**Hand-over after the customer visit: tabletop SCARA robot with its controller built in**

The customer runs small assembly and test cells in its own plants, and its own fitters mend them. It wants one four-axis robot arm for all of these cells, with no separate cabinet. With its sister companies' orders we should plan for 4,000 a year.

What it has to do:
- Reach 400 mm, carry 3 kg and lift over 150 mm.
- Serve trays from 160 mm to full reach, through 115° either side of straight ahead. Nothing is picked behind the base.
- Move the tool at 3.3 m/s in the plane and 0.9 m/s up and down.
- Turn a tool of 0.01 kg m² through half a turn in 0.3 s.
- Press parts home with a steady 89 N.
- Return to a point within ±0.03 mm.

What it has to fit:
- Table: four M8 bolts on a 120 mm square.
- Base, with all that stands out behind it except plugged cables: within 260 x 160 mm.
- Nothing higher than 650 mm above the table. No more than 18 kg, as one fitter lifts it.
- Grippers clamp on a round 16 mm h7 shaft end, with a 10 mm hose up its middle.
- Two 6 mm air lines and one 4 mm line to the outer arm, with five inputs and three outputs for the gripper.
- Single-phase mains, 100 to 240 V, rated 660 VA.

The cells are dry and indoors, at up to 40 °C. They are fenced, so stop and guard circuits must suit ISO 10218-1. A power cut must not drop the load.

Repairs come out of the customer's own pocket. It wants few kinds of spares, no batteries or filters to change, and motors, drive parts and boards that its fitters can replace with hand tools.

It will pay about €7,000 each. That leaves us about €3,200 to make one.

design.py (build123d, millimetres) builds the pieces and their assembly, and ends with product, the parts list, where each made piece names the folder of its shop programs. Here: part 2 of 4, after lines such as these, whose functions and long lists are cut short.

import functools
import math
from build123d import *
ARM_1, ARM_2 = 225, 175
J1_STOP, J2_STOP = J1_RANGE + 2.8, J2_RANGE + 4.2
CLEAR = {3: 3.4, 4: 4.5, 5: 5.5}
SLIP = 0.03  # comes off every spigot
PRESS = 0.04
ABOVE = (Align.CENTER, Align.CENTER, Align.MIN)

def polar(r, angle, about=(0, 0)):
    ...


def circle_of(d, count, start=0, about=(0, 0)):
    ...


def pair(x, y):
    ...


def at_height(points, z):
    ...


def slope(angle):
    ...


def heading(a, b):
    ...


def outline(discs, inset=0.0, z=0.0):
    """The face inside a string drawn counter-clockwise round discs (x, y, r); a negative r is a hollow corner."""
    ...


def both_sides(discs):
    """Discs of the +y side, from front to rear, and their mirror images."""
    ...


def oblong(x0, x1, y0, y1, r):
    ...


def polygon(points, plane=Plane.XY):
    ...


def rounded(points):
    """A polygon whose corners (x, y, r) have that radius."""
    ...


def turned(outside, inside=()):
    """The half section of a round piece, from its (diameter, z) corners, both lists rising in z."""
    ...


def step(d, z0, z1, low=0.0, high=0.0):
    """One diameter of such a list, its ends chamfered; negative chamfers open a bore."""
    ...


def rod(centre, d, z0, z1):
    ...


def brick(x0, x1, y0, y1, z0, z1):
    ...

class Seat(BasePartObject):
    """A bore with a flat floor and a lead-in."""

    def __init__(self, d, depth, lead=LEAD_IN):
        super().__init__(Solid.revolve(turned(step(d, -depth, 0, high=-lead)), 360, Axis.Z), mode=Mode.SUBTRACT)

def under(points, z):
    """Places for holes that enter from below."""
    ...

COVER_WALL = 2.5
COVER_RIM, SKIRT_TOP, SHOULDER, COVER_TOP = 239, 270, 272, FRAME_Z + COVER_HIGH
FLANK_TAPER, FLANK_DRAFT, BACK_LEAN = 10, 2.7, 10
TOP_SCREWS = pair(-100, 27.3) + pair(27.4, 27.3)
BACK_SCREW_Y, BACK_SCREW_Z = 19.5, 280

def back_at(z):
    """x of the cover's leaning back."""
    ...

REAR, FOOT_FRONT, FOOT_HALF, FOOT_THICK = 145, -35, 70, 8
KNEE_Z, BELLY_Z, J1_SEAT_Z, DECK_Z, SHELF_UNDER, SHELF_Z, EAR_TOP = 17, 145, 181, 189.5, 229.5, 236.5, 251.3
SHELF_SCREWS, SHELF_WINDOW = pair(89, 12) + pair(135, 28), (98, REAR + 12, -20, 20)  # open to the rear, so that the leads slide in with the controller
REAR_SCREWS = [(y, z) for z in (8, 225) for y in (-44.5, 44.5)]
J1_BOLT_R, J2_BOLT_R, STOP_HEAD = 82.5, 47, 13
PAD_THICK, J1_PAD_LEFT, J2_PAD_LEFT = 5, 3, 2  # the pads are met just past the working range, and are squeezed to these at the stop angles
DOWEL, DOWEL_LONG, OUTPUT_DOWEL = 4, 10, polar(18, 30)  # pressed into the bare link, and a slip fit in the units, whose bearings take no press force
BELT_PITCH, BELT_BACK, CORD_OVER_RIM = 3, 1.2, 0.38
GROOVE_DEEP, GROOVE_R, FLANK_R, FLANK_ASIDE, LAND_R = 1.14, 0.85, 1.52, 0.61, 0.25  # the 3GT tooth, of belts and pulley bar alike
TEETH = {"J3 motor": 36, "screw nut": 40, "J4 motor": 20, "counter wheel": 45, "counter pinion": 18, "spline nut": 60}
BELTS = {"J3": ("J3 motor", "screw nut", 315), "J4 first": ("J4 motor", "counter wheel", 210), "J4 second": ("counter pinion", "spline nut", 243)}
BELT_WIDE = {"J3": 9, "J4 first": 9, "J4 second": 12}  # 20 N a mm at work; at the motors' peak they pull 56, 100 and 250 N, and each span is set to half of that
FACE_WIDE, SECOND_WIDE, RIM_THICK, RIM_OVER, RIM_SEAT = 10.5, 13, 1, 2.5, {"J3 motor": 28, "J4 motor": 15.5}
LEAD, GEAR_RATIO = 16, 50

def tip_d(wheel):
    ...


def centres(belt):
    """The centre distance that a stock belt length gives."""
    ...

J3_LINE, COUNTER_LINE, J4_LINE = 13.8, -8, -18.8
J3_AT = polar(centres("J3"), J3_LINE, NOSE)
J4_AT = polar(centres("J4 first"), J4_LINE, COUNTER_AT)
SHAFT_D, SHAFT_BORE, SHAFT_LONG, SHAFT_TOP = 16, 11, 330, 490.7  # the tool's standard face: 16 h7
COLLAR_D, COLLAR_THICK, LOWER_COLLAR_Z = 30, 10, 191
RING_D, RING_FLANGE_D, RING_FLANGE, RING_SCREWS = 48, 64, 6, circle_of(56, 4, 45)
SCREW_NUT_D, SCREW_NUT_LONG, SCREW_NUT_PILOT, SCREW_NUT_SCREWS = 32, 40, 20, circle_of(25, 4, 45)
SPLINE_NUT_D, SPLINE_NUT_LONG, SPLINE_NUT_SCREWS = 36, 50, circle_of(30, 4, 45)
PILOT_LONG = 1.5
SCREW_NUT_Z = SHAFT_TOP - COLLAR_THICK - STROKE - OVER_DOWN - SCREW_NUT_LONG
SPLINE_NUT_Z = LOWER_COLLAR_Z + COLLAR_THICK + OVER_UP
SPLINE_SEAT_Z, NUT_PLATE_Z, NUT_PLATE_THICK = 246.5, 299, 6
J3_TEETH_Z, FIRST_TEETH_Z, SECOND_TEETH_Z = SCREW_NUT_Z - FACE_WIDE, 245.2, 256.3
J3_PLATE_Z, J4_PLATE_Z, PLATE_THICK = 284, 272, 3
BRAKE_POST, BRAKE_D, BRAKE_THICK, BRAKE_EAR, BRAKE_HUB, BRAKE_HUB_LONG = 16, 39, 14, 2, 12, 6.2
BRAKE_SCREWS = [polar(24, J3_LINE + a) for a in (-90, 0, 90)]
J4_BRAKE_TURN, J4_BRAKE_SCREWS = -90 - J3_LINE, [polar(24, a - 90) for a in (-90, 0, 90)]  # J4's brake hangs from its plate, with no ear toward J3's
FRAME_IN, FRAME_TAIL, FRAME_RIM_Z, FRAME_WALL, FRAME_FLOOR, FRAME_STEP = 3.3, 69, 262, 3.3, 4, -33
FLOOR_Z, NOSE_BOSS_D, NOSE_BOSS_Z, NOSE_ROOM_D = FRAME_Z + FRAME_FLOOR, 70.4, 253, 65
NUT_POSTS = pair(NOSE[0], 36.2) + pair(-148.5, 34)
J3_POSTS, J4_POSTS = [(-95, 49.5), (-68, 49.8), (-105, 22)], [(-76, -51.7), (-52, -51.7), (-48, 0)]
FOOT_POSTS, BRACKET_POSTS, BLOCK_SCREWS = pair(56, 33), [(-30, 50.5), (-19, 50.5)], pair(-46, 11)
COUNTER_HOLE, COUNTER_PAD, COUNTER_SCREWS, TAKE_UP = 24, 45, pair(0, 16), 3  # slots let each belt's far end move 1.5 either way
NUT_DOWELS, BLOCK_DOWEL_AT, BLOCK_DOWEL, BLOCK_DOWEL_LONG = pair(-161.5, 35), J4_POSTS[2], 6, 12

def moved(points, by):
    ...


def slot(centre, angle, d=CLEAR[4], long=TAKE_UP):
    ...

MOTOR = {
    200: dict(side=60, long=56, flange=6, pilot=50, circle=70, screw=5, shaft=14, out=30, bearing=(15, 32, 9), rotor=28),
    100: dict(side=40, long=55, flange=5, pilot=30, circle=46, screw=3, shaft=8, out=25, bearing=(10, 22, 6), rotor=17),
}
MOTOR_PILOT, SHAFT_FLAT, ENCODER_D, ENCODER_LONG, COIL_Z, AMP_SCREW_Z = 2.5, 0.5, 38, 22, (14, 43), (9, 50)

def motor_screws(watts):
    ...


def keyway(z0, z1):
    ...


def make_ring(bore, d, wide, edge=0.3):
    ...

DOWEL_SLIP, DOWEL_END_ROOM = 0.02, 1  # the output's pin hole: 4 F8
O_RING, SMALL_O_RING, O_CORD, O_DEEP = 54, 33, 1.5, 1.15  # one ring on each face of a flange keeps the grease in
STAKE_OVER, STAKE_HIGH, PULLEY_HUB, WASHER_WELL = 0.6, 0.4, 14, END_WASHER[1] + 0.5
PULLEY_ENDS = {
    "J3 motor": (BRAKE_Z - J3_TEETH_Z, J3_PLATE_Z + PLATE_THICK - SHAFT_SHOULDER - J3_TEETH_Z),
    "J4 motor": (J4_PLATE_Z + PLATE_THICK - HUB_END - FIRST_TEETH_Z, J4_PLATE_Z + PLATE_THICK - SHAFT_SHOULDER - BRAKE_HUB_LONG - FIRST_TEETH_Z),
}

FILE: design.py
def groove_arcs(wheel):
    """One pitch of the rim, as arcs through three points: edge, flank, floor, flank, edge and land. The groove's middle lies on +x."""
    tip, pitch = tip_d(wheel) / 2, 360 / TEETH[wheel]
    floor = (tip - GROOVE_DEEP + GROOVE_R, 0)
    flank = (floor[0] + math.sqrt((FLANK_R - GROOVE_R) ** 2 - FLANK_ASIDE**2), -FLANK_ASIDE)
    a, b, c = tip - LAND_R, math.hypot(*flank), FLANK_R + LAND_R
    rim = heading((0, 0), flank) + math.degrees(math.acos((a * a + b * b - c * c) / (2 * a * b)))
    edge, low, high = polar(a, rim), heading(flank, floor), heading(flank, polar(a, rim))
    side = [[polar(FLANK_R, t, flank) for t in (low, (low + high) / 2, high)], [polar(LAND_R, t, edge) for t in (high - 180, (high - 180 + rim) / 2, rim)]]
    other = [[(x, -y) for x, y in arc[::-1]] for arc in side[::-1]]
    return [*other, [other[-1][-1], (tip - GROOVE_DEEP, 0), side[0][0]], *side, [polar(tip, t) for t in (rim, pitch / 2, pitch - rim)]]


def toothed(wheel):
    """The section of the pulley bar."""
    arcs = [Edge.make_three_point_arc(*arc) for arc in groove_arcs(wheel)]
    return Face(Wire([arc.rotate(Axis.Z, 360 * k / TEETH[wheel]) for k in range(TEETH[wheel]) for arc in arcs]))


def rim_seat(wheel, inner, staked):
    """The stub above the teeth, round a hub or hole of diameter inner: as turned, or with its end upset over the flange."""
    seat, top = RIM_SEAT[wheel], FACE_WIDE + RIM_THICK
    if staked:
        return [*step(seat, FACE_WIDE, top), *step(seat + 2 * STAKE_OVER, top, top + STAKE_HIGH)]
    return step(seat, FACE_WIDE, round(top + STAKE_HIGH * ((seat + 2 * STAKE_OVER) ** 2 - inner**2) / (seat**2 - inner**2), 2), high=0.2)


def motor_pulley_blank(wheel, staked=False):
    """J3's has a hub at both ends; J4's takes the washer in a well."""
    (low, high), bore = PULLEY_ENDS[wheel], MOTOR[100]["shaft"]
    upper = rim_seat(wheel, PULLEY_HUB, staked)
    lower = [(d, FACE_WIDE - z) for d, z in rim_seat(wheel, PULLEY_HUB if low < 0 else WASHER_WELL, staked)[::-1]]
    outside = [*lower, *step(tip_d(wheel), 0, FACE_WIDE), *upper, *step(PULLEY_HUB, upper[-1][1], high, high=0.3)]
    if low < 0:
        return step(PULLEY_HUB, low, lower[0][1], 0.3) + outside, step(bore, low, high, -0.3, -0.3)
    return outside, [*step(WASHER_WELL, lower[0][1], low), *step(bore, low, high, high=-0.3)]


SPLINE_SKIRT = SPLINE_NUT_Z + SPLINE_NUT_LONG - SECOND_TEETH_Z  # centres its pulley on the spline nut; the screw nut's has a pilot, and a lead-in for the belt
WHEEL_HUB, WHEEL_WEB, WHEEL_SEAT, WHEEL_BELL = SECOND_TEETH_Z - FIRST_TEETH_Z, 6.1, 10, 28
BLANK = {
    "J3 motor": motor_pulley_blank("J3 motor"),
    "J4 motor": motor_pulley_blank("J4 motor"),
    "screw nut": ([*step(tip_d("screw nut"), 0, FACE_WIDE, 0.7), *step(SCREW_NUT_PILOT - SLIP, FACE_WIDE, FACE_WIDE + PILOT_LONG, high=0.3)], step(SHAFT_D + 1, 0, FACE_WIDE + PILOT_LONG)),
    "spline nut": (step(tip_d("spline nut"), 0, SECOND_WIDE, high=0.4), [*step(SPLINE_NUT_D + SLIP, 0, SPLINE_SKIRT, -0.3), *step(SHAFT_D + 2, SPLINE_SKIRT, SECOND_WIDE)]),
    "counter wheel": ([*step(tip_d("counter wheel"), 0, FACE_WIDE), *step(32, FACE_WIDE, WHEEL_HUB)], [*step(WHEEL_BELL, 0, WHEEL_WEB, -0.5), *step(WHEEL_SEAT, WHEEL_WEB, WHEEL_HUB, high=-0.3)]),
    "counter pinion": (step(tip_d("counter pinion"), 0, SECOND_WIDE), step(WHEEL_SEAT, 0, SECOND_WIDE, high=-0.5)),
}
STAKED = {wheel: motor_pulley_blank(wheel, True) for wheel in PULLEY_ENDS}
NUT_PULLEY_BORES = {"screw nut": (6, 3.3), "spline nut": (8, 4.3)}

LOWER_BEARING, UPPER_BEARING = COUNTER_BEARINGS = dict(z=234.2, race=11.5, d=19, wide=6), dict(z=244, race=12.5, d=22, wide=7)
BEARING_BORE, CLIP_GROOVE, CLIP_THICK, CLIP_WIDE, CLIP_LAND = 8, 6, 0.7, 0.75, 1.2
BEARING_ENDS = (LOWER_BEARING["z"], UPPER_BEARING["z"] + UPPER_BEARING["wide"])
JOURNAL_TOP, CLIP_Z = BEARING_ENDS[1] - SECOND_TEETH_Z, BEARING_ENDS[0] - CLIP_WIDE - SECOND_TEETH_Z
JOURNAL = BEARING_BORE + 0.005  # 8 k5
COUNTER_HEAD = (21, 1.2)  # stops the pinion, and is its upper flange
# A straight knurl (DIN 82 RAA 0.5) under wheel and pinion cuts its teeth into both bores and carries the torque; the plain lands at its ends centre them.
KNURL_Z, KNURL_DEEP = (JOURNAL_TOP + 1.3, SECOND_WIDE - 5), 0.15
COUNTERSHAFT = [*step(JOURNAL, CLIP_Z - CLIP_LAND, JOURNAL_TOP, 0.4), *step(WHEEL_SEAT + PRESS, JOURNAL_TOP, SECOND_WIDE, 0.3), *step(COUNTER_HEAD[0], SECOND_WIDE, SECOND_WIDE + COUNTER_HEAD[1])]
HOUSING_NECK_D, HOUSING_D, HOUSING_FLANGE_D, HOUSING_FLANGE, HOUSING_BORE, LOCK_WASHER = 22.5, 26, 41, 4, 17, 1.8
HOUSING_ENDS = tuple(z - FLOOR_Z for z in BEARING_ENDS)
HOUSING_OUT = [*step(HOUSING_NECK_D, HOUSING_ENDS[0], 0, 0.5), *step(HOUSING_FLANGE_D, 0, HOUSING_FLANGE), *step(HOUSING_D, HOUSING_FLANGE, HOUSING_ENDS[1], high=0.5)]
HOUSING_SEATS, HOUSING_WAIST = [bearing["d"] + 0.01 for bearing in COUNTER_BEARINGS], (HOUSING_ENDS[0] + LOWER_BEARING["wide"], HOUSING_ENDS[1] - UPPER_BEARING["wide"])  # H7
HOUSING_IN = [*step(HOUSING_SEATS[0], HOUSING_ENDS[0], HOUSING_WAIST[0], -0.3), *step(HOUSING_BORE, *HOUSING_WAIST), *step(HOUSING_SEATS[1], HOUSING_WAIST[1], HOUSING_ENDS[1], high=-0.3)]


@functools.cache
def make_pulley(wheel, staked=True):
    wide = SECOND_WIDE if wheel in BELTS["J4 second"] else FACE_WIDE
    with BuildPart() as part:
        revolve(turned(*(BLANK | STAKED if staked else BLANK)[wheel]), Axis.Z)
        extrude(Face(Wire.make_circle(tip_d(wheel)), [toothed(wheel).outer_wire()]), wide, dir=(0, 0, 1), mode=Mode.SUBTRACT)
        if wheel in PULLEY_ENDS:
            add(keyway(*PULLEY_ENDS[wheel]), mode=Mode.SUBTRACT)
        elif wheel == "screw nut":
            with Locations(*under(SCREW_NUT_SCREWS, 0)):
                CounterBoreHole(CLEAR[3] / 2, NUT_PULLEY_BORES[wheel][0] / 2, NUT_PULLEY_BORES[wheel][1], wide)
        elif wheel == "spline nut":
            with Locations(*at_height(SPLINE_NUT_SCREWS, wide)):
                CounterBoreHole(CLEAR[4] / 2, NUT_PULLEY_BORES[wheel][0] / 2, NUT_PULLEY_BORES[wheel][1], wide)
    return part.part


@functools.cache
def make_countershaft():
    with BuildPart() as part:
        revolve(turned(COUNTERSHAFT), Axis.Z)
        revolve(turned(step(10, CLIP_Z, CLIP_Z + CLIP_WIDE), step(CLIP_GROOVE, CLIP_Z, CLIP_Z + CLIP_WIDE)), Axis.Z, mode=Mode.SUBTRACT)
    return part.part


def make_inner_ring(bearing):
    return make_ring(BEARING_BORE, bearing["race"], bearing["wide"], 0)


def make_outer_ring(bearing):
    return make_ring(bearing["race"] + 0.1, bearing["d"], bearing["wide"])


def rim_size(wheel):
    return RIM_SEAT[wheel] + 0.1, round(tip_d(wheel) + 2 * RIM_OVER)


def make_pulley_rim(wheel):
    return make_ring(*rim_size(wheel), RIM_THICK, 0)


@functools.cache
def make_counter_housing():
    with BuildPart() as part:
        revolve(turned(HOUSING_OUT, HOUSING_IN), Axis.Z)
        add([rod(p, 4, 0, HOUSING_FLANGE) for p in COUNTER_SCREWS], mode=Mode.SUBTRACT)
    return part.part


@functools.cache
def make_belt(belt):
    """About its large pulley, the small one along +x; teeth are drawn on the free spans."""
    small, large, _ = BELTS[belt]
    wheels, span = [(0, 0, tip_d(large) / 2 + 0.01), (centres(belt), 0, tip_d(small) / 2 + 0.01)], centres(belt)
    lean = math.degrees(math.asin((wheels[0][2] - wheels[1][2]) / span))
    first, last = math.sqrt(3 * wheels[0][2]) + 1, span * math.cos(math.radians(lean)) - math.sqrt(3 * wheels[1][2]) - 1
    with BuildPart() as part:
        with BuildSketch():
            add(outline(wheels, -BELT_BACK))
            add(outline(wheels), mode=Mode.SUBTRACT)
            for side in (-1, 1):
                with Locations(Rot(0, 0, -side * lean)), Locations(*[(first + k * BELT_PITCH, side * (wheels[0][2] - GROOVE_DEEP + GROOVE_R)) for k in range(int((last - first) / BELT_PITCH) + 1)]):
                    Circle(GROOVE_R)
        extrude(amount=BELT_WIDE[belt])
    return part.part


# ---------------------------------------------------------------- bought: hollow ball screw spline, its lower end at z = 0
BALL_R, BALL_PATH, SPLINE_TRACKS = 1.4, 8.5, (78, 102, 258, 282)
HELIX_START, TOOL_FLAT = 36, (5, 20, 7)


@functools.cache
def make_shaft():
    turn = Solid.sweep(Face(Wire.make_circle(BALL_R, Plane((BALL_PATH, 0, 0), z_dir=(0, 1, 0)))), Edge.make_helix(LEAD, LEAD, BALL_PATH), is_frenet=True)
    with BuildPart() as part:
        revolve(turned(step(SHAFT_D - 0.02, 0, SHAFT_LONG, 0.5, 0.5), step(SHAFT_BORE, 0, SHAFT_LONG)), Axis.Z)
        for k in range(int((SHAFT_LONG - HELIX_START - 2) / LEAD)):
            add(turn.moved(Location((0, 0, HELIX_START + k * LEAD), (0, 0, 150))), mode=Mode.SUBTRACT)
        add([rod(polar(BALL_PATH + 0.2, a), 2.4, -1, SHAFT_LONG + 1) for a in SPLINE_TRACKS], mode=Mode.SUBTRACT)
        add(brick(-10, -TOOL_FLAT[2], -10, 10, *TOOL_FLAT[:2]), mode=Mode.SUBTRACT)
    return part.part


def nut_race(d, z):
    return [(d, z - 2), (d + 4, z), (d, z + 2)]


@functools.cache
def make_screw_nut():
    with BuildPart() as part:
        inside = [*step(SCREW_NUT_PILOT, 0, PILOT_LONG + 0.3, -0.3), *step(SHAFT_D + 0.04, PILOT_LONG + 0.3, SCREW_NUT_LONG)]
        revolve(turned([(SCREW_NUT_D, 0), *nut_race(SCREW_NUT_D, 14), *nut_race(SCREW_NUT_D, 24), *step(SCREW_NUT_D, 30, SCREW_NUT_LONG, high=1)], inside), Axis.Z)
        add([rod(p, 3, 0, 7) for p in SCREW_NUT_SCREWS], mode=Mode.SUBTRACT)
    return part.part


@functools.cache
def make_screw_nut_ring():
    """In the screw nut's frame; the flange lies on the nut plate."""
    face, bore = NUT_PLATE_Z + NUT_PLATE_THICK - SCREW_NUT_Z, SCREW_NUT_D + 0.06
    low, high = face - 15, face + RING_FLANGE
    with BuildPart() as part:
        revolve(turned([*step(RING_D - SLIP, low, face, 0.5), *step(RING_FLANGE_D, face, high, high=0.5)], [(bore, low), *nut_race(bore, 14), *nut_race(bore, 24), (bore, high)]), Axis.Z)
        add([rod(p, CLEAR[4], face, high) for p in RING_SCREWS], mode=Mode.SUBTRACT)
    return part.part


@functools.cache
def make_spline_nut():
    with BuildPart() as part:
        inside = step(SHAFT_D + 0.04, 0, SPLINE_NUT_LONG)
        revolve(turned([*step(SPLINE_NUT_D, 0, 30, 1), *nut_race(SPLINE_NUT_D, 36.5), *nut_race(SPLINE_NUT_D, 45), (SPLINE_NUT_D, SPLINE_NUT_LONG)], inside), Axis.Z)
        add([rod(polar(BALL_PATH + 0.2, a), 2.34, 3, SPLINE_NUT_LONG - 3) for a in SPLINE_TRACKS])
        add([rod(p, 4, SPLINE_NUT_LONG - 8, SPLINE_NUT_LONG) for p in SPLINE_NUT_SCREWS], mode=Mode.SUBTRACT)
    return part.part


@functools.cache
def make_spline_nut_ring():
    """In the spline nut's frame; the flange is screwed up against the link."""
    face, bore = SPLINE_SEAT_Z - SPLINE_NUT_Z, SPLINE_NUT_D + 0.06
    low, high = face - RING_FLANGE, SPLINE_NUT_LONG - 2
    with BuildPart() as part:
        revolve(turned([*step(RING_FLANGE_D, low, face, 0.5), *step(RING_D - SLIP, face, high, high=0.5)], [(bore, low), *nut_race(bore, 36.5), *nut_race(bore, 45), (bore, high)]), Axis.Z)
        add([rod(p, CLEAR[4], low, face) for p in RING_SCREWS], mode=Mode.SUBTRACT)
    return part.part


COLLAR_SLIT, COLLAR_SCREW_R, COLLAR_SEAT, COLLAR_HEAD, COLLAR_HOLES = 1, 11.5, 4, 6, pair(0, 11.5)
COLLAR_OUT, COLLAR_IN = step(COLLAR_D, 0, COLLAR_THICK, 0.5, 0.5), step(SHAFT_D, 0, COLLAR_THICK, -0.3, -0.3)


@functools.cache
def make_stop_collar():
    with BuildPart() as part:
        revolve(turned(COLLAR_OUT, COLLAR_IN), Axis.Z)
        add([rod(p, 3, 0, COLLAR_THICK) for p in COLLAR_HOLES], mode=Mode.SUBTRACT)
        with Locations(Plane((-COLLAR_SCREW_R, COLLAR_D / 2, COLLAR_THICK / 2), z_dir=(0, 1, 0))):
            CounterBoreHole(CLEAR[3] / 2, COLLAR_HEAD / 2, COLLAR_D / 2 - COLLAR_SEAT, COLLAR_D / 2)
            Hole(1.5, COLLAR_D)
        add(brick(-COLLAR_D, 0, -COLLAR_SLIT / 2, COLLAR_SLIT / 2, 0, COLLAR_THICK), mode=Mode.SUBTRACT)
    return part.part


NUT_PLATE = both_sides([(0, 0, 35), *[(x + ARM_2, y, 4.4) for x, y in NUT_POSTS[1::2]], (28, 14, 6)])
# One dowel places the plate; the other only clocks it, in a slot along the line between them
NUT_PLATE_HOLE, NUT_PLATE_SLOT_AT = moved(NUT_DOWELS, (ARM_2, 0))
DOWEL_FLOAT = 1
NUT_PLATE_SLOT = slot(NUT_PLATE_SLOT_AT, heading(*NUT_DOWELS), DOWEL + DOWEL_SLIP, DOWEL_FLOAT)


@functools.cache
def make_nut_plate():
    with BuildPart() as part:
        extrude(outline(NUT_PLATE), NUT_PLATE_THICK)
        with Locations((0, 0, NUT_PLATE_THICK)):
            Seat(RING_D, NUT_PLATE_THICK)
            with Locations(*RING_SCREWS):
                Hole(2)
            with Locations(*moved(NUT_POSTS, (ARM_2, 0))):
                Hole(CLEAR[4] / 2)
            with Locations(NUT_PLATE_HOLE):
                Hole(DOWEL / 2)
        extrude(outline(NUT_PLATE_SLOT), NUT_PLATE_THICK, dir=(0, 0, 1), mode=Mode.SUBTRACT)
    return part.part


# ---------------------------------------------------------------- bought: spring-applied brake with a square hub, hanging from z = 0
BRAKE_LEAD = polar(BRAKE_D / 2, 55)


@functools.cache
def make_brake_body():
    with BuildPart() as part:
        revolve(turned(step(BRAKE_D, -BRAKE_THICK, 0, 0.5), [*step(18.5, -BRAKE_THICK, -5), *step(33, -5, -2.5), *step(18.5, -2.5, 0)]), Axis.Z)
        with BuildSketch(Plane.XY.offset(-BRAKE_EAR)):
            add([outline([(0, 0, 10), (*p, 3.5)]) for p in BRAKE_SCREWS])
            Circle(12, mode=Mode.SUBTRACT)
            with Locations(*BRAKE_SCREWS):
                Circle(CLEAR[3] / 2, mode=Mode.SUBTRACT)
        extrude(amount=BRAKE_EAR)
    return part.part


@functools.cache
def make_brake_disc():
    """The lining disc on its square hub, which is keyed, and clamped with the pulley between the shaft's shoulder and its end washer."""
    low = -BRAKE_HUB_LONG
    with BuildPart() as part:
        add(rod((0, 0), 32, -4.95, -2.55))
        with Locations((0, 0, low)):
            Box(BRAKE_HUB, BRAKE_HUB, BRAKE_HUB_LONG, rotation=(0, 0, 45), align=ABOVE)
        add([rod((0, 0), MOTOR[100]["shaft"], low, 1), keyway(low, 1)], mode=Mode.SUBTRACT)
    return part.part


# ---------------------------------------------------------------- sheet metal: each piece is its flat, folded
K_FACTOR = 0.38
CLINCH_HOLE, STANDOFF_HOLE, STUD_HOLE = 5.4, 4.2, 4


def allowance(t, angle=90):
    """Length of a bend in the flat; the inside radius is one thickness."""
    return math.radians(abs(angle)) * t * (1 + K_FACTOR)


def setback(t, angle=90):
    """From the outside corner to the middle of the bend in the flat."""
    return 2 * t * slope(abs(angle) / 2) - allowance(t, angle) / 2


def fold(flat, t, base, bends):
    """Folds a flat along bends (from, to, angle), outermost first; what moves lies to the left of from-to."""
    solid = Solid.extrude(flat, (0, 0, t))
    for a, b, angle in bends:
        frame = Plane((*a, 0), x_dir=(b[0] - a[0], b[1] - a[1], 0)).location
        long, half = math.dist(a, b), allowance(t, angle) / 2
        zone = brick(0, long, -half, half, 0, t).moved(frame)
        parts = sorted(solid.cut(brick(-0.05, long + 0.05, -half, half, -0.1, t + 0.1).moved(frame)).solids(), key=lambda s: s.distance_to((*base, t / 2)))
        hinge = Axis((0, -half, 2 * t if angle > 0 else -t), (1, 0, 0))
        root = (solid & zone).moved(frame.inverse()).faces().sort_by(Axis.Y)[0]
        knee = Solid.revolve(root, abs(angle), hinge if angle > 0 else hinge.reverse()).moved(frame)
        flaps = [p.moved(frame.inverse()).translate((0, -2 * half, 0)).rotate(hinge, angle).moved(frame) for p in parts[1:]]
        solid = parts[0].fuse(knee, *flaps, tol=1e-4).solid()
    return solid


class Sheet:
    """A flat with round holes (x, y, d), windows, tapped and reamed holes (x, y, size) and bends."""

    def __init__(self, t, corners, holes=(), windows=(), taps=(), bends=(), base=None, reamed=()):
        self.t, self.corners, self.holes, self.windows, self.taps, self.bends = t, corners, list(holes), list(windows), list(taps), list(bends)
        self.base, self.reamed = base, list(reamed)

    def flat(self, tapped=True):
        with BuildSketch() as sketch:
            add(rounded(self.corners))
            for x, y, d in self.holes + (self.taps + self.reamed) * tapped:
                with Locations((x, y)):
                    Circle(d / 2, mode=Mode.SUBTRACT)
            for discs in self.windows:
                add(outline(discs), mode=Mode.SUBTRACT)
        return sketch.sketch.face()


@functools.cache
def make_sheet(sheet):
    with BuildPart() as part:
        add(fold(sheet.flat(), sheet.t, sheet.base, sheet.bends))
    return part.part


def sized(points, d):
    return [(*p, d) for p in points]


def cornered(x0, x1, y0, y1, r):
    return [(x0, y0, r), (x1, y0, r), (x1, y1, r), (x0, y1, r)]


# ---- upper housing
T, THIN, FLAP = 2, 1.5, 16
SB, HALF_BEND = setback(T), allowance(T) / 2
BOX_FRONT, BOX_TOP, BOX_HALF, SLOPE_AT = -50, 410, 50, 72.6
BOX_IN, LIP_AT = BOX_HALF - T, SLOPE_AT - T * math.sqrt(2)
SIDE_SCREWS = [(-41, 386), (-41, 271.5), (7, 401)]
SLOPE_SCREWS, SLOPE_HOLES = [(8, -35), (8, 35), (30, 41), (85, 41)], [(8, 0), (91, -35)]  # (down the slope, y)
VENT_D, VENT_PITCH, VENT_FIRST = 11, 13.1, 22
VENTS = [(VENT_FIRST + row * VENT_PITCH * math.sqrt(3) / 2, (k - (3 + row % 2) / 2) * VENT_PITCH) for row in range(6) for k in range(4 + row % 2)]
UPPER_REAR_SCREWS = [(-41, 323.6), (41, 323.6)]
WALL_SCREWS = [(83, 355.5), (83, 383.5)]
PIN_RELIEF = (-19, 46, 5)  # from x to x the top's far flange is cut back so far, clear of the drive power board's pins
WALL_EARTH, COVER_EARTH, BRACKET_EARTH = (123, 327), (-40, 285), (128, 45)  # flush studs, the cover's in its rear flange
FLOOR_VENTS, FLOOR_VENT_D = [(-20 + 6 * k, y) for k in range(13) for y in (13, 19, 25, 31)], 3  # let air in under the supply
# The screen behind the vents keeps fingers out (IP20). It is spot welded to the cover at eight places: on its near and lower rims, and beyond the three short rows
SCREEN_BOX, SCREEN_THICK, SCREEN_SLOT, SCREEN_PITCH = (15.5, 96.5, -43, 33), 0.8, (9.6, 1.2), 2.2
LAMP_AT, LAMP_THREAD, GLAND_THREAD = (39, -28), 22, 32
STATUS_LAMPS = [(6, 397.5), (-6.5, 397.5), (6, 385), (-6.5, 385), (-19, 385), (-31.5, 385)]  # (y, z)
STATUS_POSTS = [(18, 371.5), (-18, 371.5)]
LOOM_SCREWS = [(0, -10), LAMP_AT]  # in the floor, where a driver reaches them through the holes of gland and lamp
SUPPLY_BOX, SUPPLY_SCREWS = (-30, 97, 252, 328), [(x, z) for x in (-24.5, 91.5) for z in (257.5, 322.5)]
DRIVE_CORNER, DRIVE_SIZE, DRIVE_HOLES = (-33, 332), (110, 64), [(x, y) for x in (4.5, 105.5) for y in (4.5, 57.5)]
SLOPE = Plane((SLOPE_AT, 0, BOX_TOP), x_dir=(1, 0, -1), z_dir=(1, 0, 1))


def chassis_sheet():
    """Floor, front and top in one strip, with flanges for both side walls. The flat's x is z on the front, its y is -y."""
    low, high = SHELF_Z + SB, BOX_TOP - SB
    def top(x, y=0): return (high - SB + x - BOX_FRONT, -y)
    def floor(x, y=0): return (low + SB - x + BOX_FRONT, -y)
    lip = top(LIP_AT)[0] - setback(T, 45)
    def on_lip(s, y=0): return (lip - setback(T, 45) + s + (SLOPE_AT - LIP_AT) / math.sqrt(2), -y)
    line = BOX_IN - SB
    web, root, edge, gap = line - HALF_BEND - 0.5, line + HALF_BEND, line - SB + FLAP, HALF_BEND + 0.8
    mitre = edge - root
    spans = [(floor(REAR - 20)[0], low - gap, 0, mitre), (low + gap, high - gap, mitre, mitre), (high + gap, lip - 3, mitre, mitre)]
    side = [(floor(REAR - 3)[0], web, 2)]
    for u0, u1, m0, m1 in spans:
        side += [(u0, web), *[(u0, root)] * bool(m0), (u0 + m0, edge), (u1 - m1, edge), (u1, root), (u1, web)]
    side += [(on_lip(14.5)[0], web, 2)]
    near = [(z, line - SB + x - BOX_FRONT) for x, z in SIDE_SCREWS[:2]] + [(top(x)[0], line - SB + BOX_TOP - z) for x, z in SIDE_SCREWS[2:]]
    holes = sized(near + [on_lip(*p) for p in SLOPE_SCREWS[:2]], CLINCH_HOLE) + [(*on_lip(*SLOPE_HOLES[0]), 4), (*top(0), GLAND_THREAD + 0.4), (*top(*LAMP_AT), LAMP_THREAD + 0.4)]
    holes += [(z, -y, 3.3) for y, z in STATUS_LAMPS] + [(z, -y, STANDOFF_HOLE) for y, z in STATUS_POSTS] + sized([floor(*p) for p in SHELF_SCREWS], CLEAR[5])
    holes += sized([floor(*p) for p in FLOOR_VENTS], FLOOR_VENT_D)
    end, throat, half = floor(REAR - 3)[0], floor(SHELF_WINDOW[0] - 2)[0], SHELF_WINDOW[3] + 2  # the sheet's edge stands back from the casting's, clear of the harness
    side = [(throat, half, 8), (end, half, 2), *side]
    flanges = [((u0, line), (u1, line), 90) for u0, u1, _, _ in spans] + [((u1, -line), (u0, -line), 90) for u0, u1, _, _ in spans]
    bends = [((lip, web), (lip, -web), 45), *flanges, ((high, web), (high, -web), 90), ((low, -web), (low, web), 90)]
    far, (a, b) = [(u, -v, *r) for u, v, *r in side], (top(x)[0] for x in PIN_RELIEF[:2])
    k = far.index((spans[2][1] - mitre, -edge))
    far[k:k] = [(a, -edge), (a, PIN_RELIEF[2] - edge, 1), (b, PIN_RELIEF[2] - edge, 1), (b, -edge)]
    return Sheet(T, far + side[::-1], holes, [], sized([floor(*p) for p in LOOM_SCREWS], 4), bends, (320, 0))


def side_sheet(near):
    """A side wall with its flanges along the slope and the rear; the near one's slope is the vented face. The flat's y is z."""
    corner = SLOPE_AT if near else LIP_AT
    def along(s, out): return polar(out, 45, polar(s + (SLOPE_AT - corner) / math.sqrt(2), -45, (corner, BOX_TOP)))
    def on_slope(s, y): return along(s, (BOX_HALF + y if near else BOX_HALF - y) - 2 * SB)
    (s0, s1), deep = ((1.5, 102) if near else (17, 97)), (2 * BOX_HALF - 0.2 if near else FLAP) - 2 * SB
    back, line, z0, z1, inner = REAR - 2 * SB + FLAP, REAR - SB, SHELF_Z + 4, 331, -SB - HALF_BEND - 0.5
    corners = [(BOX_FRONT + 2, SHELF_Z + 0.4, 1), (line - HALF_BEND - 0.5, SHELF_Z + 0.4), (line - HALF_BEND - 0.5, z0), (back, z0, 2), (back, z1, 2), (line - HALF_BEND - 0.5, z1)]
    if not near:
        corners += [(line - HALF_BEND - 0.5, 336.5)]
    corners += [along(s1, inner), (*along(s1, deep), 1), (*along(s0, deep), 1), along(s0, inner), (68, BOX_TOP - 0.5), (BOX_FRONT + 2, BOX_TOP - 0.5, 1)]
    holes = [(REAR - 2 * SB + BOX_HALF - UPPER_REAR_SCREWS[1][0], UPPER_REAR_SCREWS[1][1], CLINCH_HOLE)]
    if near:
        holes += sized(SIDE_SCREWS + [on_slope(*p) for p in SLOPE_SCREWS], CLEAR[4]) + sized([on_slope(*p) for p in SLOPE_HOLES], 4) + sized([on_slope(*p) for p in VENTS], VENT_D) + [(REAR - 2 * SB + BOX_HALF + COVER_EARTH[0], COVER_EARTH[1], STUD_HOLE)]
    else:
        holes += sized([on_slope(*p) for p in SLOPE_SCREWS[2:]], CLINCH_HOLE) + [(*WALL_EARTH, STUD_HOLE)] + sized(WALL_SCREWS, CLEAR[4]) + sized(SUPPLY_SCREWS + moved(DRIVE_HOLES, DRIVE_CORNER), STANDOFF_HOLE)
    angle = -90 if near else 90
    return Sheet(T, corners, holes, bends=[((line, z1), (line, z0), angle), (along(s0, -SB), along(s1, -SB), angle)], base=(20, 300))


CHASSIS, SIDE_COVER, FAR_WALL = chassis_sheet(), side_sheet(True), side_sheet(False)

# The loom bracket stands on the floor before the supply, its face at y = LOOM_FACE
# Its clamp, under the gland, ends the loom's twist. Behind the clamp the loom lies still, in an S that is its slack for service.
LOOM_FACE, LOOM_Z, LOOM_SPAN = -1, 290, 56
CLAMP_SIZE, CLAMP_GAP, CLAMP_SQUEEZE, CLAMP_SCREWS = (44, 12, 15), 1, 0.8, [(-17, 0), (17, 0)]
CLIP_WALL, CLIP_FOOT, CLIP_BAND, CLIP_ARM = 1.2, 1.5, 9, 8
LOOM_CLIPS = {"loom": ((LOOM_SPAN, LOOM_Z), 25, -1), "drive": ((83, 300), 12, 1), "status": ((-35, 303), 4, 1)}  # middle of the loop, its bore, the side of its screw

def clip_screw(middle, bore, side):
    return (middle[0] + side * (bore / 2 + CLIP_WALL + CLIP_ARM), middle[1])


def loom_bracket_sheet():
    line = SHELF_Z + T + SB
    def on_foot(x, y): return (x, line + SB - (LOOM_FACE + T - y))
    corners = [(*on_foot(-29, -36), 3), (*on_foot(72, -36), 3), (72, 293, 3), (103, 293, 3), (103, 309, 3), (-39, 309, 3), (-39, 296, 3), (-29, 296, 3)]
    holes = sized([on_foot(*p) for p in LOOM_SCREWS], CLEAR[4]) + sized(moved(CLAMP_SCREWS, (0, LOOM_Z)), CLINCH_HOLE)
    windows = [oblong(x, x + 32, 254, 277, 5) for x in (-16, 27)]
    return Sheet(T, corners, holes, windows, sized([clip_screw(*clip) for clip in LOOM_CLIPS.values()], 3), [((72, line), (-29, line), 90)], (25, 300))


# The braking resistor lies under the vents, away from the loom, on a bracket that the far wall's two screws hold
RESISTOR_AT, RESISTOR_SCREWS, RESISTOR_LEADS = (96, 15, 351), [(-20, 10.5), (20, -10.5)], at_height(pair(-29, 3.5), 8)


def resistor_bracket_sheet():
    (face, y, z), (x, top) = RESISTOR_AT, WALL_SCREWS[1]
    def on_leg(u, v): return (face - 2 * SB + BOX_IN - y - u, z + v)
    corners = [(x - 5.5, z - 15, 2), (*on_leg(-27, -15), 2), (*on_leg(-27, 15), 2), (x + 4.5, z + 15, 2), (x + 4.5, top + 4.5, 4), (x - 5.5, top + 4.5, 2)]
    return Sheet(T, corners, taps=sized(WALL_SCREWS, 4) + sized([on_leg(*p) for p in RESISTOR_SCREWS], 3), bends=[((face - SB, z + 15), (face - SB, z - 15), 90)], base=(x, z - 5))


LOOM_BRACKET, RESISTOR_BRACKET = loom_bracket_sheet(), resistor_bracket_sheet()

# ---- rear plate and what it carries; its flat's x is y, its y is z
REAR_HALF, REAR_BOTTOM, REAR_TOP = 48, 3, 335.5
PENDANT_AT, PENDANT_THREAD, RESET_AT, CLIP_AT = (-16.6, 313), 24, (38.5, 170.4), (-13, 91)
AIR_THREAD, REAR_AIR = {4: 12, 6: 14}, [(-34, 135.5, 4), (-34, 113.6, 6), (-34, 89.5, 6)]
CONTROL_FACE, IO_FACE, BOARD_THICK = 41.5, 18.4, 1.6  # y of the boards' part sides
# each socket: height on the plate, width along the board, how far it stands off the board, depth
SOCKETS = {"USB A": (155.3, 7.4, 15.5, 19.5), "USB B": (134.5, 12, 11.5, 16), "LAN": (112, 16, 14, 21.5), "stop": (165.3, 53, 12.4, 15), "outputs": (122, 25, 7.8, 7.1), "inputs": (88.5, 37.6, 7.8, 7.1)}
ON_IO = ("stop", "outputs", "inputs")
HEADER_PITCH, HEADER_WAYS = 2.54, {"outputs": 9, "inputs": 14}  # two-row terminal headers, Phoenix DMC 0,5
# D-sub shell size B (DB-25) on metal brackets: two screws clamp their feet and the board onto standoffs, which take the cable's pull and earth the shell
STOP_FEET, STOP_FOOT = pair(-11.7, 23.55), 2.5
STOP_SCREWS = moved(STOP_FEET, (REAR + T, SOCKETS["stop"][0]))
# Under the cover: a latching three-pole socket (Universal MATE-N-LOK) with the cord's plug, the fuse, and a clip for the cord in line with the notch
INLET_AT, INLET_SIZE, INLET_SCREWS, INLET_PITCH, INLET_OUT = (-2.5, 54), (22, 9), [(-15.5, 0), (15.5, 0)], 6.35, 16
FUSE_AT, FUSE_THREAD, FUSE_IN, CORD_CLIP_AT = (7, 34.5), 12, 28, (-29.5, 49.7)
MAINS_D = 4  # live and neutral, each in a glass-silicone sleeve, are clipped up the plate's inside on flush studs, apart from all other wiring
MAINS_CLIPS = [(middle, 2 * MAINS_D, side) for middle, side in (((-17, 118), 1), ((-17, 195), 1), ((12, 250), -1))]
HOOD_AT, HOOD_SIZE, HOOD_DEEP, HOOD_SCREWS = (-8.5, 44), (55, 40), 34.5, [(2, 70.5), (-28.7, 17.5)]
SLOT_COVER_BOX, SLOT_SCREWS = (20.7, 47.2, 15, 82), [(33, 78), (35.5, 19)]


def socket_window(name):
    z, wide, high, _ = SOCKETS[name]
    face = IO_FACE if name in ON_IO else CONTROL_FACE
    return oblong(face - high - 0.4, face + 0.4, z - wide / 2 - 0.4, z + wide / 2 + 0.4, 0.4)


def about(centre, size, r, more=0.0):
    return oblong(centre[0] - size[0] / 2 - more, centre[0] + size[0] / 2 + more, centre[1] - size[1] / 2 - more, centre[1] + size[1] / 2 + more, r)


REAR_PLATE = Sheet(
    T,
    cornered(-REAR_HALF - 0.8, REAR_HALF + 0.8, REAR_BOTTOM, REAR_TOP, 2),
    sized(REAR_SCREWS + UPPER_REAR_SCREWS, CLEAR[4]) + [(*PENDANT_AT, PENDANT_THREAD + 0.4), (*RESET_AT, 5), (*FUSE_AT, FUSE_THREAD + 0.4)] + [(y, z, AIR_THREAD[d] + 0.4) for y, z, d in REAR_AIR]
    + sized([clip_screw(*clip) for clip in MAINS_CLIPS], 3),
    [*map(socket_window, SOCKETS), about(INLET_AT, INLET_SIZE, 2, 0.4), oblong(26.5, 41, 24, 73, 1)],
    sized([CLIP_AT, CORD_CLIP_AT, *HOOD_SCREWS, *SLOT_SCREWS, *moved(INLET_SCREWS, INLET_AT)], 3),
)
SLOT_COVER = Sheet(1, cornered(*SLOT_COVER_BOX, 2), sized(SLOT_SCREWS, CLEAR[3]))


def hood_sheet(t=1, tab=10.5):
    """The box over the mains plug, with a notch for the cord; its back is the flat's middle."""
    sb, half, (w, h) = setback(t), allowance(t) / 2, (HOOD_SIZE[0] / 2, HOOD_SIZE[1] / 2)
    x, y, ex, ey = w - sb - half - 0.3, h - sb - half - 0.3, w - 2 * sb + HOOD_DEEP - 0.3, h - 2 * sb + HOOD_DEEP
    knee, end = ey - sb, ey - 2 * sb - 0 + tab + t
    (u0, v0), (u1, v1) = [(HOOD_AT[0] - p[0], abs(p[1] - HOOD_AT[1]) - h) for p in HOOD_SCREWS]
    def lug(u, way):
        a, b, relief = u + way * 4.5, u - way * 4.5, knee - half - 0.3
        return [(way * x, way * relief), (a, way * relief), (a, way * end, 2), (b, way * end, 2), (b, way * relief), (-way * x, way * relief)]
    corners = [(x, -y), (ex - 11, -y), (ex - 11, 1, 2), (ex, 1), (ex, y), (x, y), *lug(u0, 1), (-x, y), (-ex, y), (-ex, -y), (-x, -y), *lug(u1, -1)]
    holes = [(u0, knee - sb + t + v0, CLEAR[3]), (u1, -(knee - sb + t + v1), CLEAR[3])]
    bends = [((u0 - 4.5, knee), (u0 + 4.5, knee), -90), ((u1 + 4.5, -knee), (u1 - 4.5, -knee), -90)]
    bends += [((-x, h - sb), (x, h - sb), 90), ((x, sb - h), (-x, sb - h), 90), ((w - sb, y), (w - sb, -y), 90), ((sb - w, -y), (sb - w, y), 90)]
    return Sheet(t, corners, holes, bends=bends, base=(0, 0))


INLET_HOOD = hood_sheet()

# the boards in the pedestal stand on both sides of a bracket
CONTROL_CORNER, CONTROL_SIZE, CONTROL_HOLES = (80, 20), (64.5, 156), [(5, 8), (52, 72), (5, 122), (38, 150), (36, 103)]
IO_CORNER, IO_SIZE, IO_TAB, IO_HOLES = (80, 66), (64.5, 110), (32, 127), [(5, 5), (45, 12), (5, 104), (45, 60)]
IO_STOP_HOLES, IO_SLIDE = [(x - IO_CORNER[0], z - IO_CORNER[1]) for x, z in STOP_SCREWS], 9  # the board slides over its standoffs into the rear plate's windows
BRACKET_Y, BRACKET_TABS, CONTROL_POST, IO_POST = 25, [(86, 100), (177, 191)], 18, 5


def board_bracket_sheet():
    line = REAR - setback(THIN)
    web, end = line - allowance(THIN) / 2 - 0.5, line - setback(THIN) + FLAP
    corners = [(80, 21, 3), (web, 21)]
    for z0, z1 in BRACKET_TABS:
        corners += [(web, z0), (end, z0, 2), (end, z1, 2), (web, z1)]
    corners += [(web, 195), (112, 195, 3), (112, 176), (80, 176, 3)]
    holes = sized(moved(CONTROL_HOLES, CONTROL_CORNER) + moved(IO_HOLES, IO_CORNER) + STOP_SCREWS, STANDOFF_HOLE) + [(*BRACKET_EARTH, STUD_HOLE)]
    windows = [oblong(93, 116, 31, 66, 6), oblong(93, 118, 78, 114, 6), oblong(93, 126, 134, 162, 6)]
    return Sheet(THIN, corners, holes, windows, bends=[((line, z1), (line, z0), -90) for z0, z1 in BRACKET_TABS], base=(86, 110))


BOARD_BRACKET = board_bracket_sheet()

# ---- link 2
PANEL_T, PANEL_Z, PANEL_FRONT, PANEL_HALF, LEG_HALF, PANEL_FOOT = 2, COVER_TOP - COVER_WALL, -107, 34.5, 26.5, 18
TOP_AIR, BUTTON_AT, BUTTON_THREAD, HAND_AT = [(-90, 12.5, 6), (-90, -11.5, 6), (-70, 14, 4)], (-70, -3.5), 12, (-41, 0)
# D-sub shell size A (DA-15), mounted from below: its mating shell and both jack screws pass one cut-out
HAND_SCREWS, HAND_CUT, HAND_FLANGE, HAND_REAR = pair(HAND_AT[0], 16.65), (11.4, 28.8), 1, (27.5, 10.7)
JACK_SLOT, JACK_SCREW = 3.2, (4, 6)


def hand_cut_out(r=1):
    (x, tip), (w, h), half = HAND_SCREWS[1], (HAND_CUT[0] / 2 - r, HAND_CUT[1] / 2 - r), JACK_SLOT / 2
    end = [(w, h, r), (half + r / 2, h + 1.5 * r, -r / 2), (0, tip, half), (-half - r / 2, h + 1.5 * r, -r / 2), (-w, h, r)]
    return [(x + side * u, side * v, radius) for side in (1, -1) for u, v, radius in end]


def panel_sheet():
    """The connector plate: under the cover's top, down its back, and onto the frame."""
    t, lean = PANEL_T, math.cos(math.radians(BACK_LEAN))
    corner, first, second = back_at(PANEL_Z) - COVER_WALL, 90 - BACK_LEAN, 90 + BACK_LEAN
    def on_leg(z): return corner - 2 * setback(t, first) + (PANEL_Z - z) / lean
    heel = back_at(FRAME_RIM_Z) - COVER_WALL
    def on_foot(x): return on_leg(FRAME_RIM_Z) - 2 * setback(t, second) + heel - x
    wide, toe = on_foot(FOOT_POSTS[0][0] + 5), on_foot(heel - PANEL_FOOT)
    side = [(PANEL_FRONT, PANEL_HALF, 4), (corner - 7, PANEL_HALF, 2), (corner - 7, LEG_HALF), (wide, LEG_HALF), (wide, 38, 2), (toe, 38, 2)]
    holes = [(x, y, AIR_THREAD[d] + 0.4) for x, y, d in TOP_AIR] + [(*BUTTON_AT, BUTTON_THREAD + 0.4), (0, 0, GLAND_THREAD + 0.4)] + [(on_foot(x), y, CLEAR[4]) for x, y in FOOT_POSTS]
    holes += sized(TOP_SCREWS + pair(on_leg(BACK_SCREW_Z) + COVER_WALL * slope(BACK_LEAN), BACK_SCREW_Y), CLINCH_HOLE)
    lines = [(on_leg(FRAME_RIM_Z) - setback(t, second), -second), (corner - setback(t, first), -first)]
    return Sheet(t, [(u, -v, *r) for u, v, *r in side] + side[::-1], holes, [hand_cut_out()], [], [((u, LEG_HALF), (u, -LEG_HALF), a) for u, a in lines], (-20, 25))


CONNECTOR_PLATE = panel_sheet()
TIE_Y, TIE_X, TIE_TOP, TIE_EARTH = 40, (-35, -14), 372, (-26, 338)
CABLE_BRACKET = Sheet(
    PANEL_T,
    cornered(*TIE_X, FRAME_RIM_Z + 2 * setback(PANEL_T) - 15.5, TIE_TOP, 2),
    [(x, FRAME_RIM_Z + 2 * setback(PANEL_T) - (y - TIE_Y), CLEAR[4]) for x, y in BRACKET_POSTS] + [(*TIE_EARTH, STUD_HOLE)],
    [slot((x, z), 90, 2.5, 4) for x in (-27.5, -18.5) for z in (300, 362)],
    [],
    [((TIE_X[1], FRAME_RIM_Z + setback(PANEL_T)), (TIE_X[0], FRAME_RIM_Z + setback(PANEL_T)), -90)],
    (-23, 320),
)


def motor_plate(corners, centre, posts, line, taps=()):
    """Slotted along its belt: a force gauge on a cord round the motor pulls it tight while the screws are done up."""
    holes = [(*centre, MOTOR[100]["pilot"] + 0.2)]
    return Sheet(PLATE_THICK, corners, holes, [slot(p, line) for p in posts], sized(moved([*motor_screws(100), *taps], centre), 3))


J3_PLATE = motor_plate([(-111.5, 14, 3), (-99, 2, 3), (-80, 2), (-76, -3.5, 2), (-57, -3.5, 3), (-50, 20, 3), (-50, 36, 3), (-61, 55, 3), (-101, 55, 3), (-111.5, 30, 3)], J3_AT, J3_POSTS, J3_LINE, BRAKE_SCREWS)
J4_PLATE_EAST = [(-41.5, -57, 3), (-41.5, -34), (-36, -30, 3), (-36, -22, 3), (-41.5, -18), (-41.5, 5.5, 3)]
J4_PLATE_WEST = [(-85, -5, 3), (-85, -18), (-92, -22, 3), (-92, -30, 3), (-85, -34), (-85, -57, 3)]
J4_PLATE = motor_plate([*J4_PLATE_EAST, (-55, 5.5, 3), (-59, -5), *J4_PLATE_WEST], J4_AT, J4_POSTS, J4_LINE, J4_BRAKE_SCREWS)
BLOCK_THICK, BLOCK_R, PAD_SIZE = 6, (38, 55), (14, 7)
BLOCK_END = Rot(0, 0, J2_STOP)
BLOCK_SIDE = [tuple((BLOCK_END * Pos(r, STOP_HEAD / 2 + J2_PAD_LEFT)).position)[:2] for r in BLOCK_R]
STOP_BLOCK = Sheet(BLOCK_THICK, [*[(x, y, 1) for x, y in BLOCK_SIDE], (-56, 12, 20), (-56, -12, 20), *[(x, -y, 1) for x, y in BLOCK_SIDE[::-1]]], taps=sized(BLOCK_SCREWS, 4), reamed=[(*BLOCK_DOWEL_AT, BLOCK_DOWEL)])
STOP_PAD = Sheet(PAD_THICK, cornered(-PAD_SIZE[0] / 2, PAD_SIZE[0] / 2, -PAD_SIZE[1] / 2, PAD_SIZE[1] / 2, 1))

# each amplifier stands on a plate that leads its heat into the motor's case
AMP_SIZE, AMP_FROM, AMP_POST, AMP_HOLES, AMP_PAD = (46, 74), 5, 6, [(x, y) for x in (-18.5, 18.5) for y in (4.5, 54)], (28, 12, 16)
GAP_PAD = 5.5  # the board squeezes it by 1
AMP_PLATE = Sheet(THIN, cornered(-AMP_SIZE[0] / 2, AMP_SIZE[0] / 2, -1.5, 60, 2), sized(AMP_HOLES, STANDOFF_HOLE) + [(0, z - AMP_FROM, CLEAR[3]) for z in AMP_SCREW_Z])

# ---------------------------------------------------------------- circuit boards
BOARD_HOLE, LED_LEGS, LED_HOLE = 3.2, 2.54, 0.9
STATUS_BOX = (-36, 26, 366.5, 402)
BOARDS = {
    "amplifier": ([(-AMP_SIZE[0] / 2, 0), (AMP_SIZE[0] / 2, 0), (AMP_SIZE[0] / 2, AMP_SIZE[1]), (-AMP_SIZE[0] / 2, AMP_SIZE[1])], AMP_HOLES),
    "control": ([(0, 0), (CONTROL_SIZE[0], 0), CONTROL_SIZE, (0, CONTROL_SIZE[1])], CONTROL_HOLES),
    "io": ([(0, 0), (IO_SIZE[0], 0), (IO_SIZE[0], IO_TAB[1]), IO_TAB, (IO_TAB[0], IO_SIZE[1]), (0, IO_SIZE[1])], IO_HOLES + IO_STOP_HOLES),
    "drive": ([(0, 0), (DRIVE_SIZE[0], 0), DRIVE_SIZE, (0, DRIVE_SIZE[1])], DRIVE_HOLES),
    "status": ([(y, z - STATUS_BOX[2]) for y, z, _ in cornered(*STATUS_BOX, 0)], [(y, z - STATUS_BOX[2]) for y, z in STATUS_POSTS]),
}
# Plugs on the boards: (x, y, angle, ways, series); flat ones have their mouth at x, y and point along +y. Only sockets of one pin-out take the same plug.
POWER, SIGNAL = "Micro-Fit 3.0", "JST PH"
AMP_PLUGS = {"bus A": (-14.3, AMP_SIZE[1], 0, 8, POWER), "bus B": (14.3, AMP_SIZE[1], 0, 8, POWER), "encoder": (0, AMP_SIZE[1], 0, 4, SIGNAL), "motor": (8, 38, 0, 6, POWER), "brake": (-8, 38, 0, 4, POWER)}
CONTROL_PLUGS = {"io": (0, 28, 90, 14, POWER), "drive": (0, 52, 90, 10, POWER), "pendant": (0, 76, 90, 10, SIGNAL), "status": (0, 98, 90, 8, SIGNAL)}
IO_PLUGS = {"control": (16, 22, 0, 14, POWER), "hand": (17, 60, 0, 12, POWER)}
DRIVE_PLUGS = {
    "supply": (17, 8, 0, 6, POWER), "J1": (92, 8, 0, 8, POWER), "arm": (92, 23, 0, 8, POWER), "control": (93, 43, 0, 10, POWER),
    "resistor": (65, 36, 180, 4, POWER), "cut-out": (62, 58, 0, 2, POWER), "lamp": (73, 60, 0, 2, SIGNAL),
}
STATUS_PLUG = (18, 23, 90, 8, SIGNAL)
PEG_HOLE, PEG_BACK, LAN_PEGS = 3, 4.6, (10.9, 5.7)
SOCKET_LEGS = [("LAN", *LAN_PEGS, 3.25), ("LAN", 14, 7.75, 1.6), ("USB B", 10.3, 6, 2.3), ("USB A", 11.7, 2.7, 1.5), ("USB A", 18.7, 2.7, 1.5)]  # behind the face, aside, hole


def pegs(ways):
    """Across a flat Micro-Fit header."""
    return [0] if ways < 8 else [side * (0.75 * ways - 3.65) for side in (-1, 1)]


def socket_place(name, corner):
    """The middle of a socket's face, on its board."""
    return (REAR + T - corner[0], SOCKETS[name][0] - corner[1])


@functools.cache
def make_board(name):
    corners, holes = BOARDS[name]
    with BuildPart() as part:
        extrude(rounded(sized(corners, 1)), BOARD_THICK)
        with Locations(*at_height(holes, BOARD_THICK)):
            Hole(BOARD_HOLE / 2)
        for x, y, angle, ways, _ in [p for p in {"amplifier": AMP_PLUGS, "control": CONTROL_PLUGS}.get(name, {}).values() if p[4] == POWER]:
            with Locations(Location((x, y, BOARD_THICK), angle)), Locations(*[(u, -PEG_BACK) for u in pegs(ways)]):
                Hole(PEG_HOLE / 2)
        for socket, behind, aside, d in SOCKET_LEGS if name == "control" else ():
            with Locations((*socket_place(socket, CONTROL_CORNER), BOARD_THICK)), Locations(*pair(-behind, aside)):
                Hole(d / 2)
        if name == "status":
            with Locations(*[(y + side * LED_LEGS / 2, z - STATUS_BOX[2], BOARD_THICK) for y, z in STATUS_LAMPS for side in (-1, 1)]):
                Hole(LED_HOLE / 2)
    return part.part


# ---------------------------------------------------------------- bought: fasteners
TAG_THICK, TOOTHED_WASHER = 0.8, 0.5


def hexagon(af, z0, z1, angle=0):
    return Solid.extrude(polygon(circle_of(af / math.cos(math.pi / 6), 6, angle), Plane.XY.offset(z0)), (0, 0, z1 - z0))


def shank(size, long):
    return step(size, -long, 0, min(0.12 * size, 0.6))


@functools.cache
def make_cap_screw(size, long):
    head, key = {3: (5.5, 2.5), 4: (7, 3), 5: (8.5, 4), 8: (STOP_HEAD, 6)}[size]
    with BuildPart() as part:
        revolve(turned([*shank(size, long), *step(head, 0, size, high=0.05 * head)]), Axis.Z)
        add(hexagon(key, 0.45 * size, size), mode=Mode.SUBTRACT)
    return part.part


@functools.cache
def make_button_screw(size, long):
    head, high, key = {3: (5.7, 1.65, 2), 4: (7.6, 2.2, 2.5)}[size]
    with BuildPart() as part:
        revolve(turned([*shank(size, long), *step(head, 0, 0.15 * high), (0.91 * head, 0.4 * high), (0.72 * head, 0.75 * high), (0.45 * head, high)]), Axis.Z)
        add(hexagon(key, 0.4 * high, high), mode=Mode.SUBTRACT)
    return part.part


@functools.cache
def make_truss_screw(size=4, long=8):
    with BuildPart() as part:
        revolve(turned([*shank(size, long), *step(9.4, 0, 0.4), (8, 1.3), (5.6, 2.1), (2.4, 2.5)]), Axis.Z)
        add([brick(-2.2, 2.2, -0.45, 0.45, 0.8, 3), brick(-0.45, 0.45, -2.2, 2.2, 0.8, 3)], mode=Mode.SUBTRACT)
    return part.part


@functools.cache
def make_set_screw(size, long):
    with BuildPart() as part:
        revolve(turned(shank(size, long)), Axis.Z)
        add(hexagon(size / 2, -0.4 * long, 0), mode=Mode.SUBTRACT)
    return part.part


@functools.cache
def make_nut(size, af, high):
    with BuildPart() as part:
        add(hexagon(af, 0, high, 30))
        Hole(size / 2)
    return part.part


@functools.cache
def make_dowel(d, long):
    with BuildPart() as part:
        revolve(turned(step(d, 0, long, 0.3, 0.3)), Axis.Z)
    return part.part


@functools.cache
def make_clinch_nut():
    with BuildPart() as part:
        revolve(turned([*step(CLINCH_HOLE, -0.9, 0), *step(7.9, 0, 2)], step(4, -0.9, 2)), Axis.Z)
    return part.part


@functools.cache
def make_clinch_stud(size=STUD_HOLE, long=10):
    with BuildPart() as part:
        revolve(turned(step(size, 0, long, high=0.12 * size)), Axis.Z)
    return part.part


def make_standoff(long):
    return make_ring(3, STANDOFF_HOLE, long, 0)


@functools.cache
def make_hex_post(long, stud, af=5.5):
    """Male and female M3: the stud points to -z."""
    with BuildPart() as part:
        add([hexagon(af, 0, long), rod((0, 0), 3, -stud, 0)])
        add(rod((0, 0), 3, max(long - 7, 1), long), mode=Mode.SUBTRACT)
    return part.part


@functools.cache
def make_e_clip():
    with BuildPart() as part:
        with BuildSketch():
            Circle(6)
            Circle(CLIP_GROOVE / 2, mode=Mode.SUBTRACT)
            with Locations((5, 0)):
                Rectangle(10, 5.3, mode=Mode.SUBTRACT)
        extrude(amount=CLIP_THICK)
    return part.part


@functools.cache
def make_o_ring(bore):
    with BuildPart() as part:
        Torus((bore + O_CORD) / 2, O_CORD / 2)
    return part.part


@functools.cache
def make_ring_terminal():
    with BuildPart() as part:
        extrude(outline([(0, 0, 4), (9, 0, 2)]), TAG_THICK)
        with Locations((8, 0, 2)):
            Cylinder(2, 7, rotation=(0, 90, 0), align=ABOVE)
        Hole(2.15)
    return part.part


@functools.cache
def make_cable_clip(bore=9.6):
    """About its screw, the loop toward -y."""
    r, half = bore / 2 + CLIP_WALL, CLIP_BAND / 2
    loop = Plane((-half, -r - CLIP_ARM, r), z_dir=(1, 0, 0))
    with BuildPart() as part:
        add([brick(-half, half, -r - CLIP_ARM, half, 0, CLIP_FOOT), Solid.make_cylinder(r, CLIP_BAND, loop)])
        add([Solid.make_cylinder(bore / 2, CLIP_BAND, loop), rod((0, 0), CLEAR[3], 0, 2)], mode=Mode.SUBTRACT)
    return part.part


@functools.cache
def make_clamp_half():
    """Its back is z = 0. The halves stand a gap apart, so that the screws squeeze the rubber insert."""
    long, wide, high = CLAMP_SIZE
    with BuildPart() as part:
        Box(long, wide, high - CLAMP_GAP / 2, align=ABOVE)
        with Locations((0, 0, high)):
            Cylinder((CONDUIT_BORE - CLAMP_SQUEEZE) / 2, wide, rotation=(90, 0, 0), mode=Mode.SUBTRACT)
        with Locations(*CLAMP_SCREWS):
            Hole(CLEAR[4] / 2)
    return part.part


# ---------------------------------------------------------------- bought: conduit and panel parts; the panel's outer face is z = 0
CONDUIT_D, CONDUIT_ROOT, CONDUIT_BORE, CONDUIT_RIB = 31, 28, 25, 3.6
GLAND_AF, GLAND_HEX, GLAND_HIGH, GLAND_FLOOR, GLAND_DOWN = 46, 11, 33.5, 16, 9
CONDUIT_FOOT, ARCH_Z, ARCH_R = PANEL_Z + GLAND_FLOOR, 456, ARM_1 / 2
AIR_AF, AIR_OUT, AIR_IN, LAMP_IN, BUTTON_IN, PENDANT_IN, HAND_IN, INLET_IN = {4: 14, 6: 17}, 14.5, 12, 28, 18, 14, 7, 14

INSERT_LONG, LANE_D = 8, {"bus": 6.5, "air A": 6, "air B": 6, "air C": 4, "hand": 5, "earth": 3}
LANES = {"bus": (6, -4), "air A": (-4.5, -5), "air B": (-5.5, 1.5), "air C": (0.5, -8.5), "hand": (0, 6), "earth": (6, 3.5)}  # in the conduit's mouth on link 2


def on_arch(run):
    """The plane across the conduit, so far along it from the J1 end."""
    leg, bow = ARCH_Z - CONDUIT_FOOT, math.pi * ARCH_R
    angle = math.degrees(min(max(run - leg, 0), bow) / ARCH_R)
    return Location((-ARCH_R, 0, ARCH_Z), (0, -angle, 0)) * Pos(ARCH_R, 0, min(run - leg, 0) + max(run - leg - bow, 0))


@functools.cache
def make_conduit():
    """From the J1 axis over to the J2 axis: crests and roots in turn, and a smooth bore."""
    leg, bow = ARCH_Z - CONDUIT_FOOT, math.pi * ARCH_R
    def hoop(d, run): return on_arch(run) * Wire.make_circle(d / 2)
    def wall(d, a, b):
        if leg < (a + b) / 2 < leg + bow:
            return Face.revolve(hoop(d, a).edge(), math.degrees((b - a) / ARCH_R), Axis((-ARCH_R, 0, ARCH_Z), (0, -1, 0)))
        return Face.extrude(hoop(d, a).edge(), on_arch(b).position - on_arch(a).position)
    ends = [0, leg, leg + bow, 2 * leg + bow]
    faces = [wall(CONDUIT_BORE, a, b) for a, b in zip(ends, ends[1:])]
    faces += [Face(hoop(CONDUIT_D, run), [hoop(CONDUIT_BORE, run)]) for run in (0, ends[-1])]
    for a, b in zip(ends, ends[1:]):
        count = round((b - a) / CONDUIT_RIB)
        flanks = [a + (b - a) * (k + f) / count for k in range(count) for f in (0.3, 0.7)]
        faces += [wall((CONDUIT_D, CONDUIT_ROOT)[k % 2], *span) for k, span in enumerate(zip([a, *flanks], [*flanks, b]))]
        faces += [Face(hoop(CONDUIT_D, run), [hoop(CONDUIT_ROOT, run)]) for run in flanks]
    with BuildPart() as part:
        add(Solid(Shell(faces)), clean=False)
    return part.part


@functools.cache
def make_conduit_gland():
    with BuildPart() as part:
        add(hexagon(GLAND_AF, 0, GLAND_HEX, 30))
        revolve(turned([*step(GLAND_THREAD, -GLAND_DOWN, 0, 0.8), *step(42, 0, GLAND_HEX + 1.4), *step(36, GLAND_HEX + 1.4, 14), *step(38, 14, GLAND_FLOOR - 1)]), Axis.Z)
        Hole(CONDUIT_BORE / 2)
    return part.part


@functools.cache
def make_gland_insert(long=INSERT_LONG):
    """The slit rubber plug that grips each cable and tube: one in the gland on link 2, one in the clamp under the base's gland."""
    with BuildPart() as part:
        Cylinder(CONDUIT_BORE / 2, long, align=ABOVE)
        add([rod(LANES[name], d, 0, long) for name, d in LANE_D.items()], mode=Mode.SUBTRACT)
    return part.part
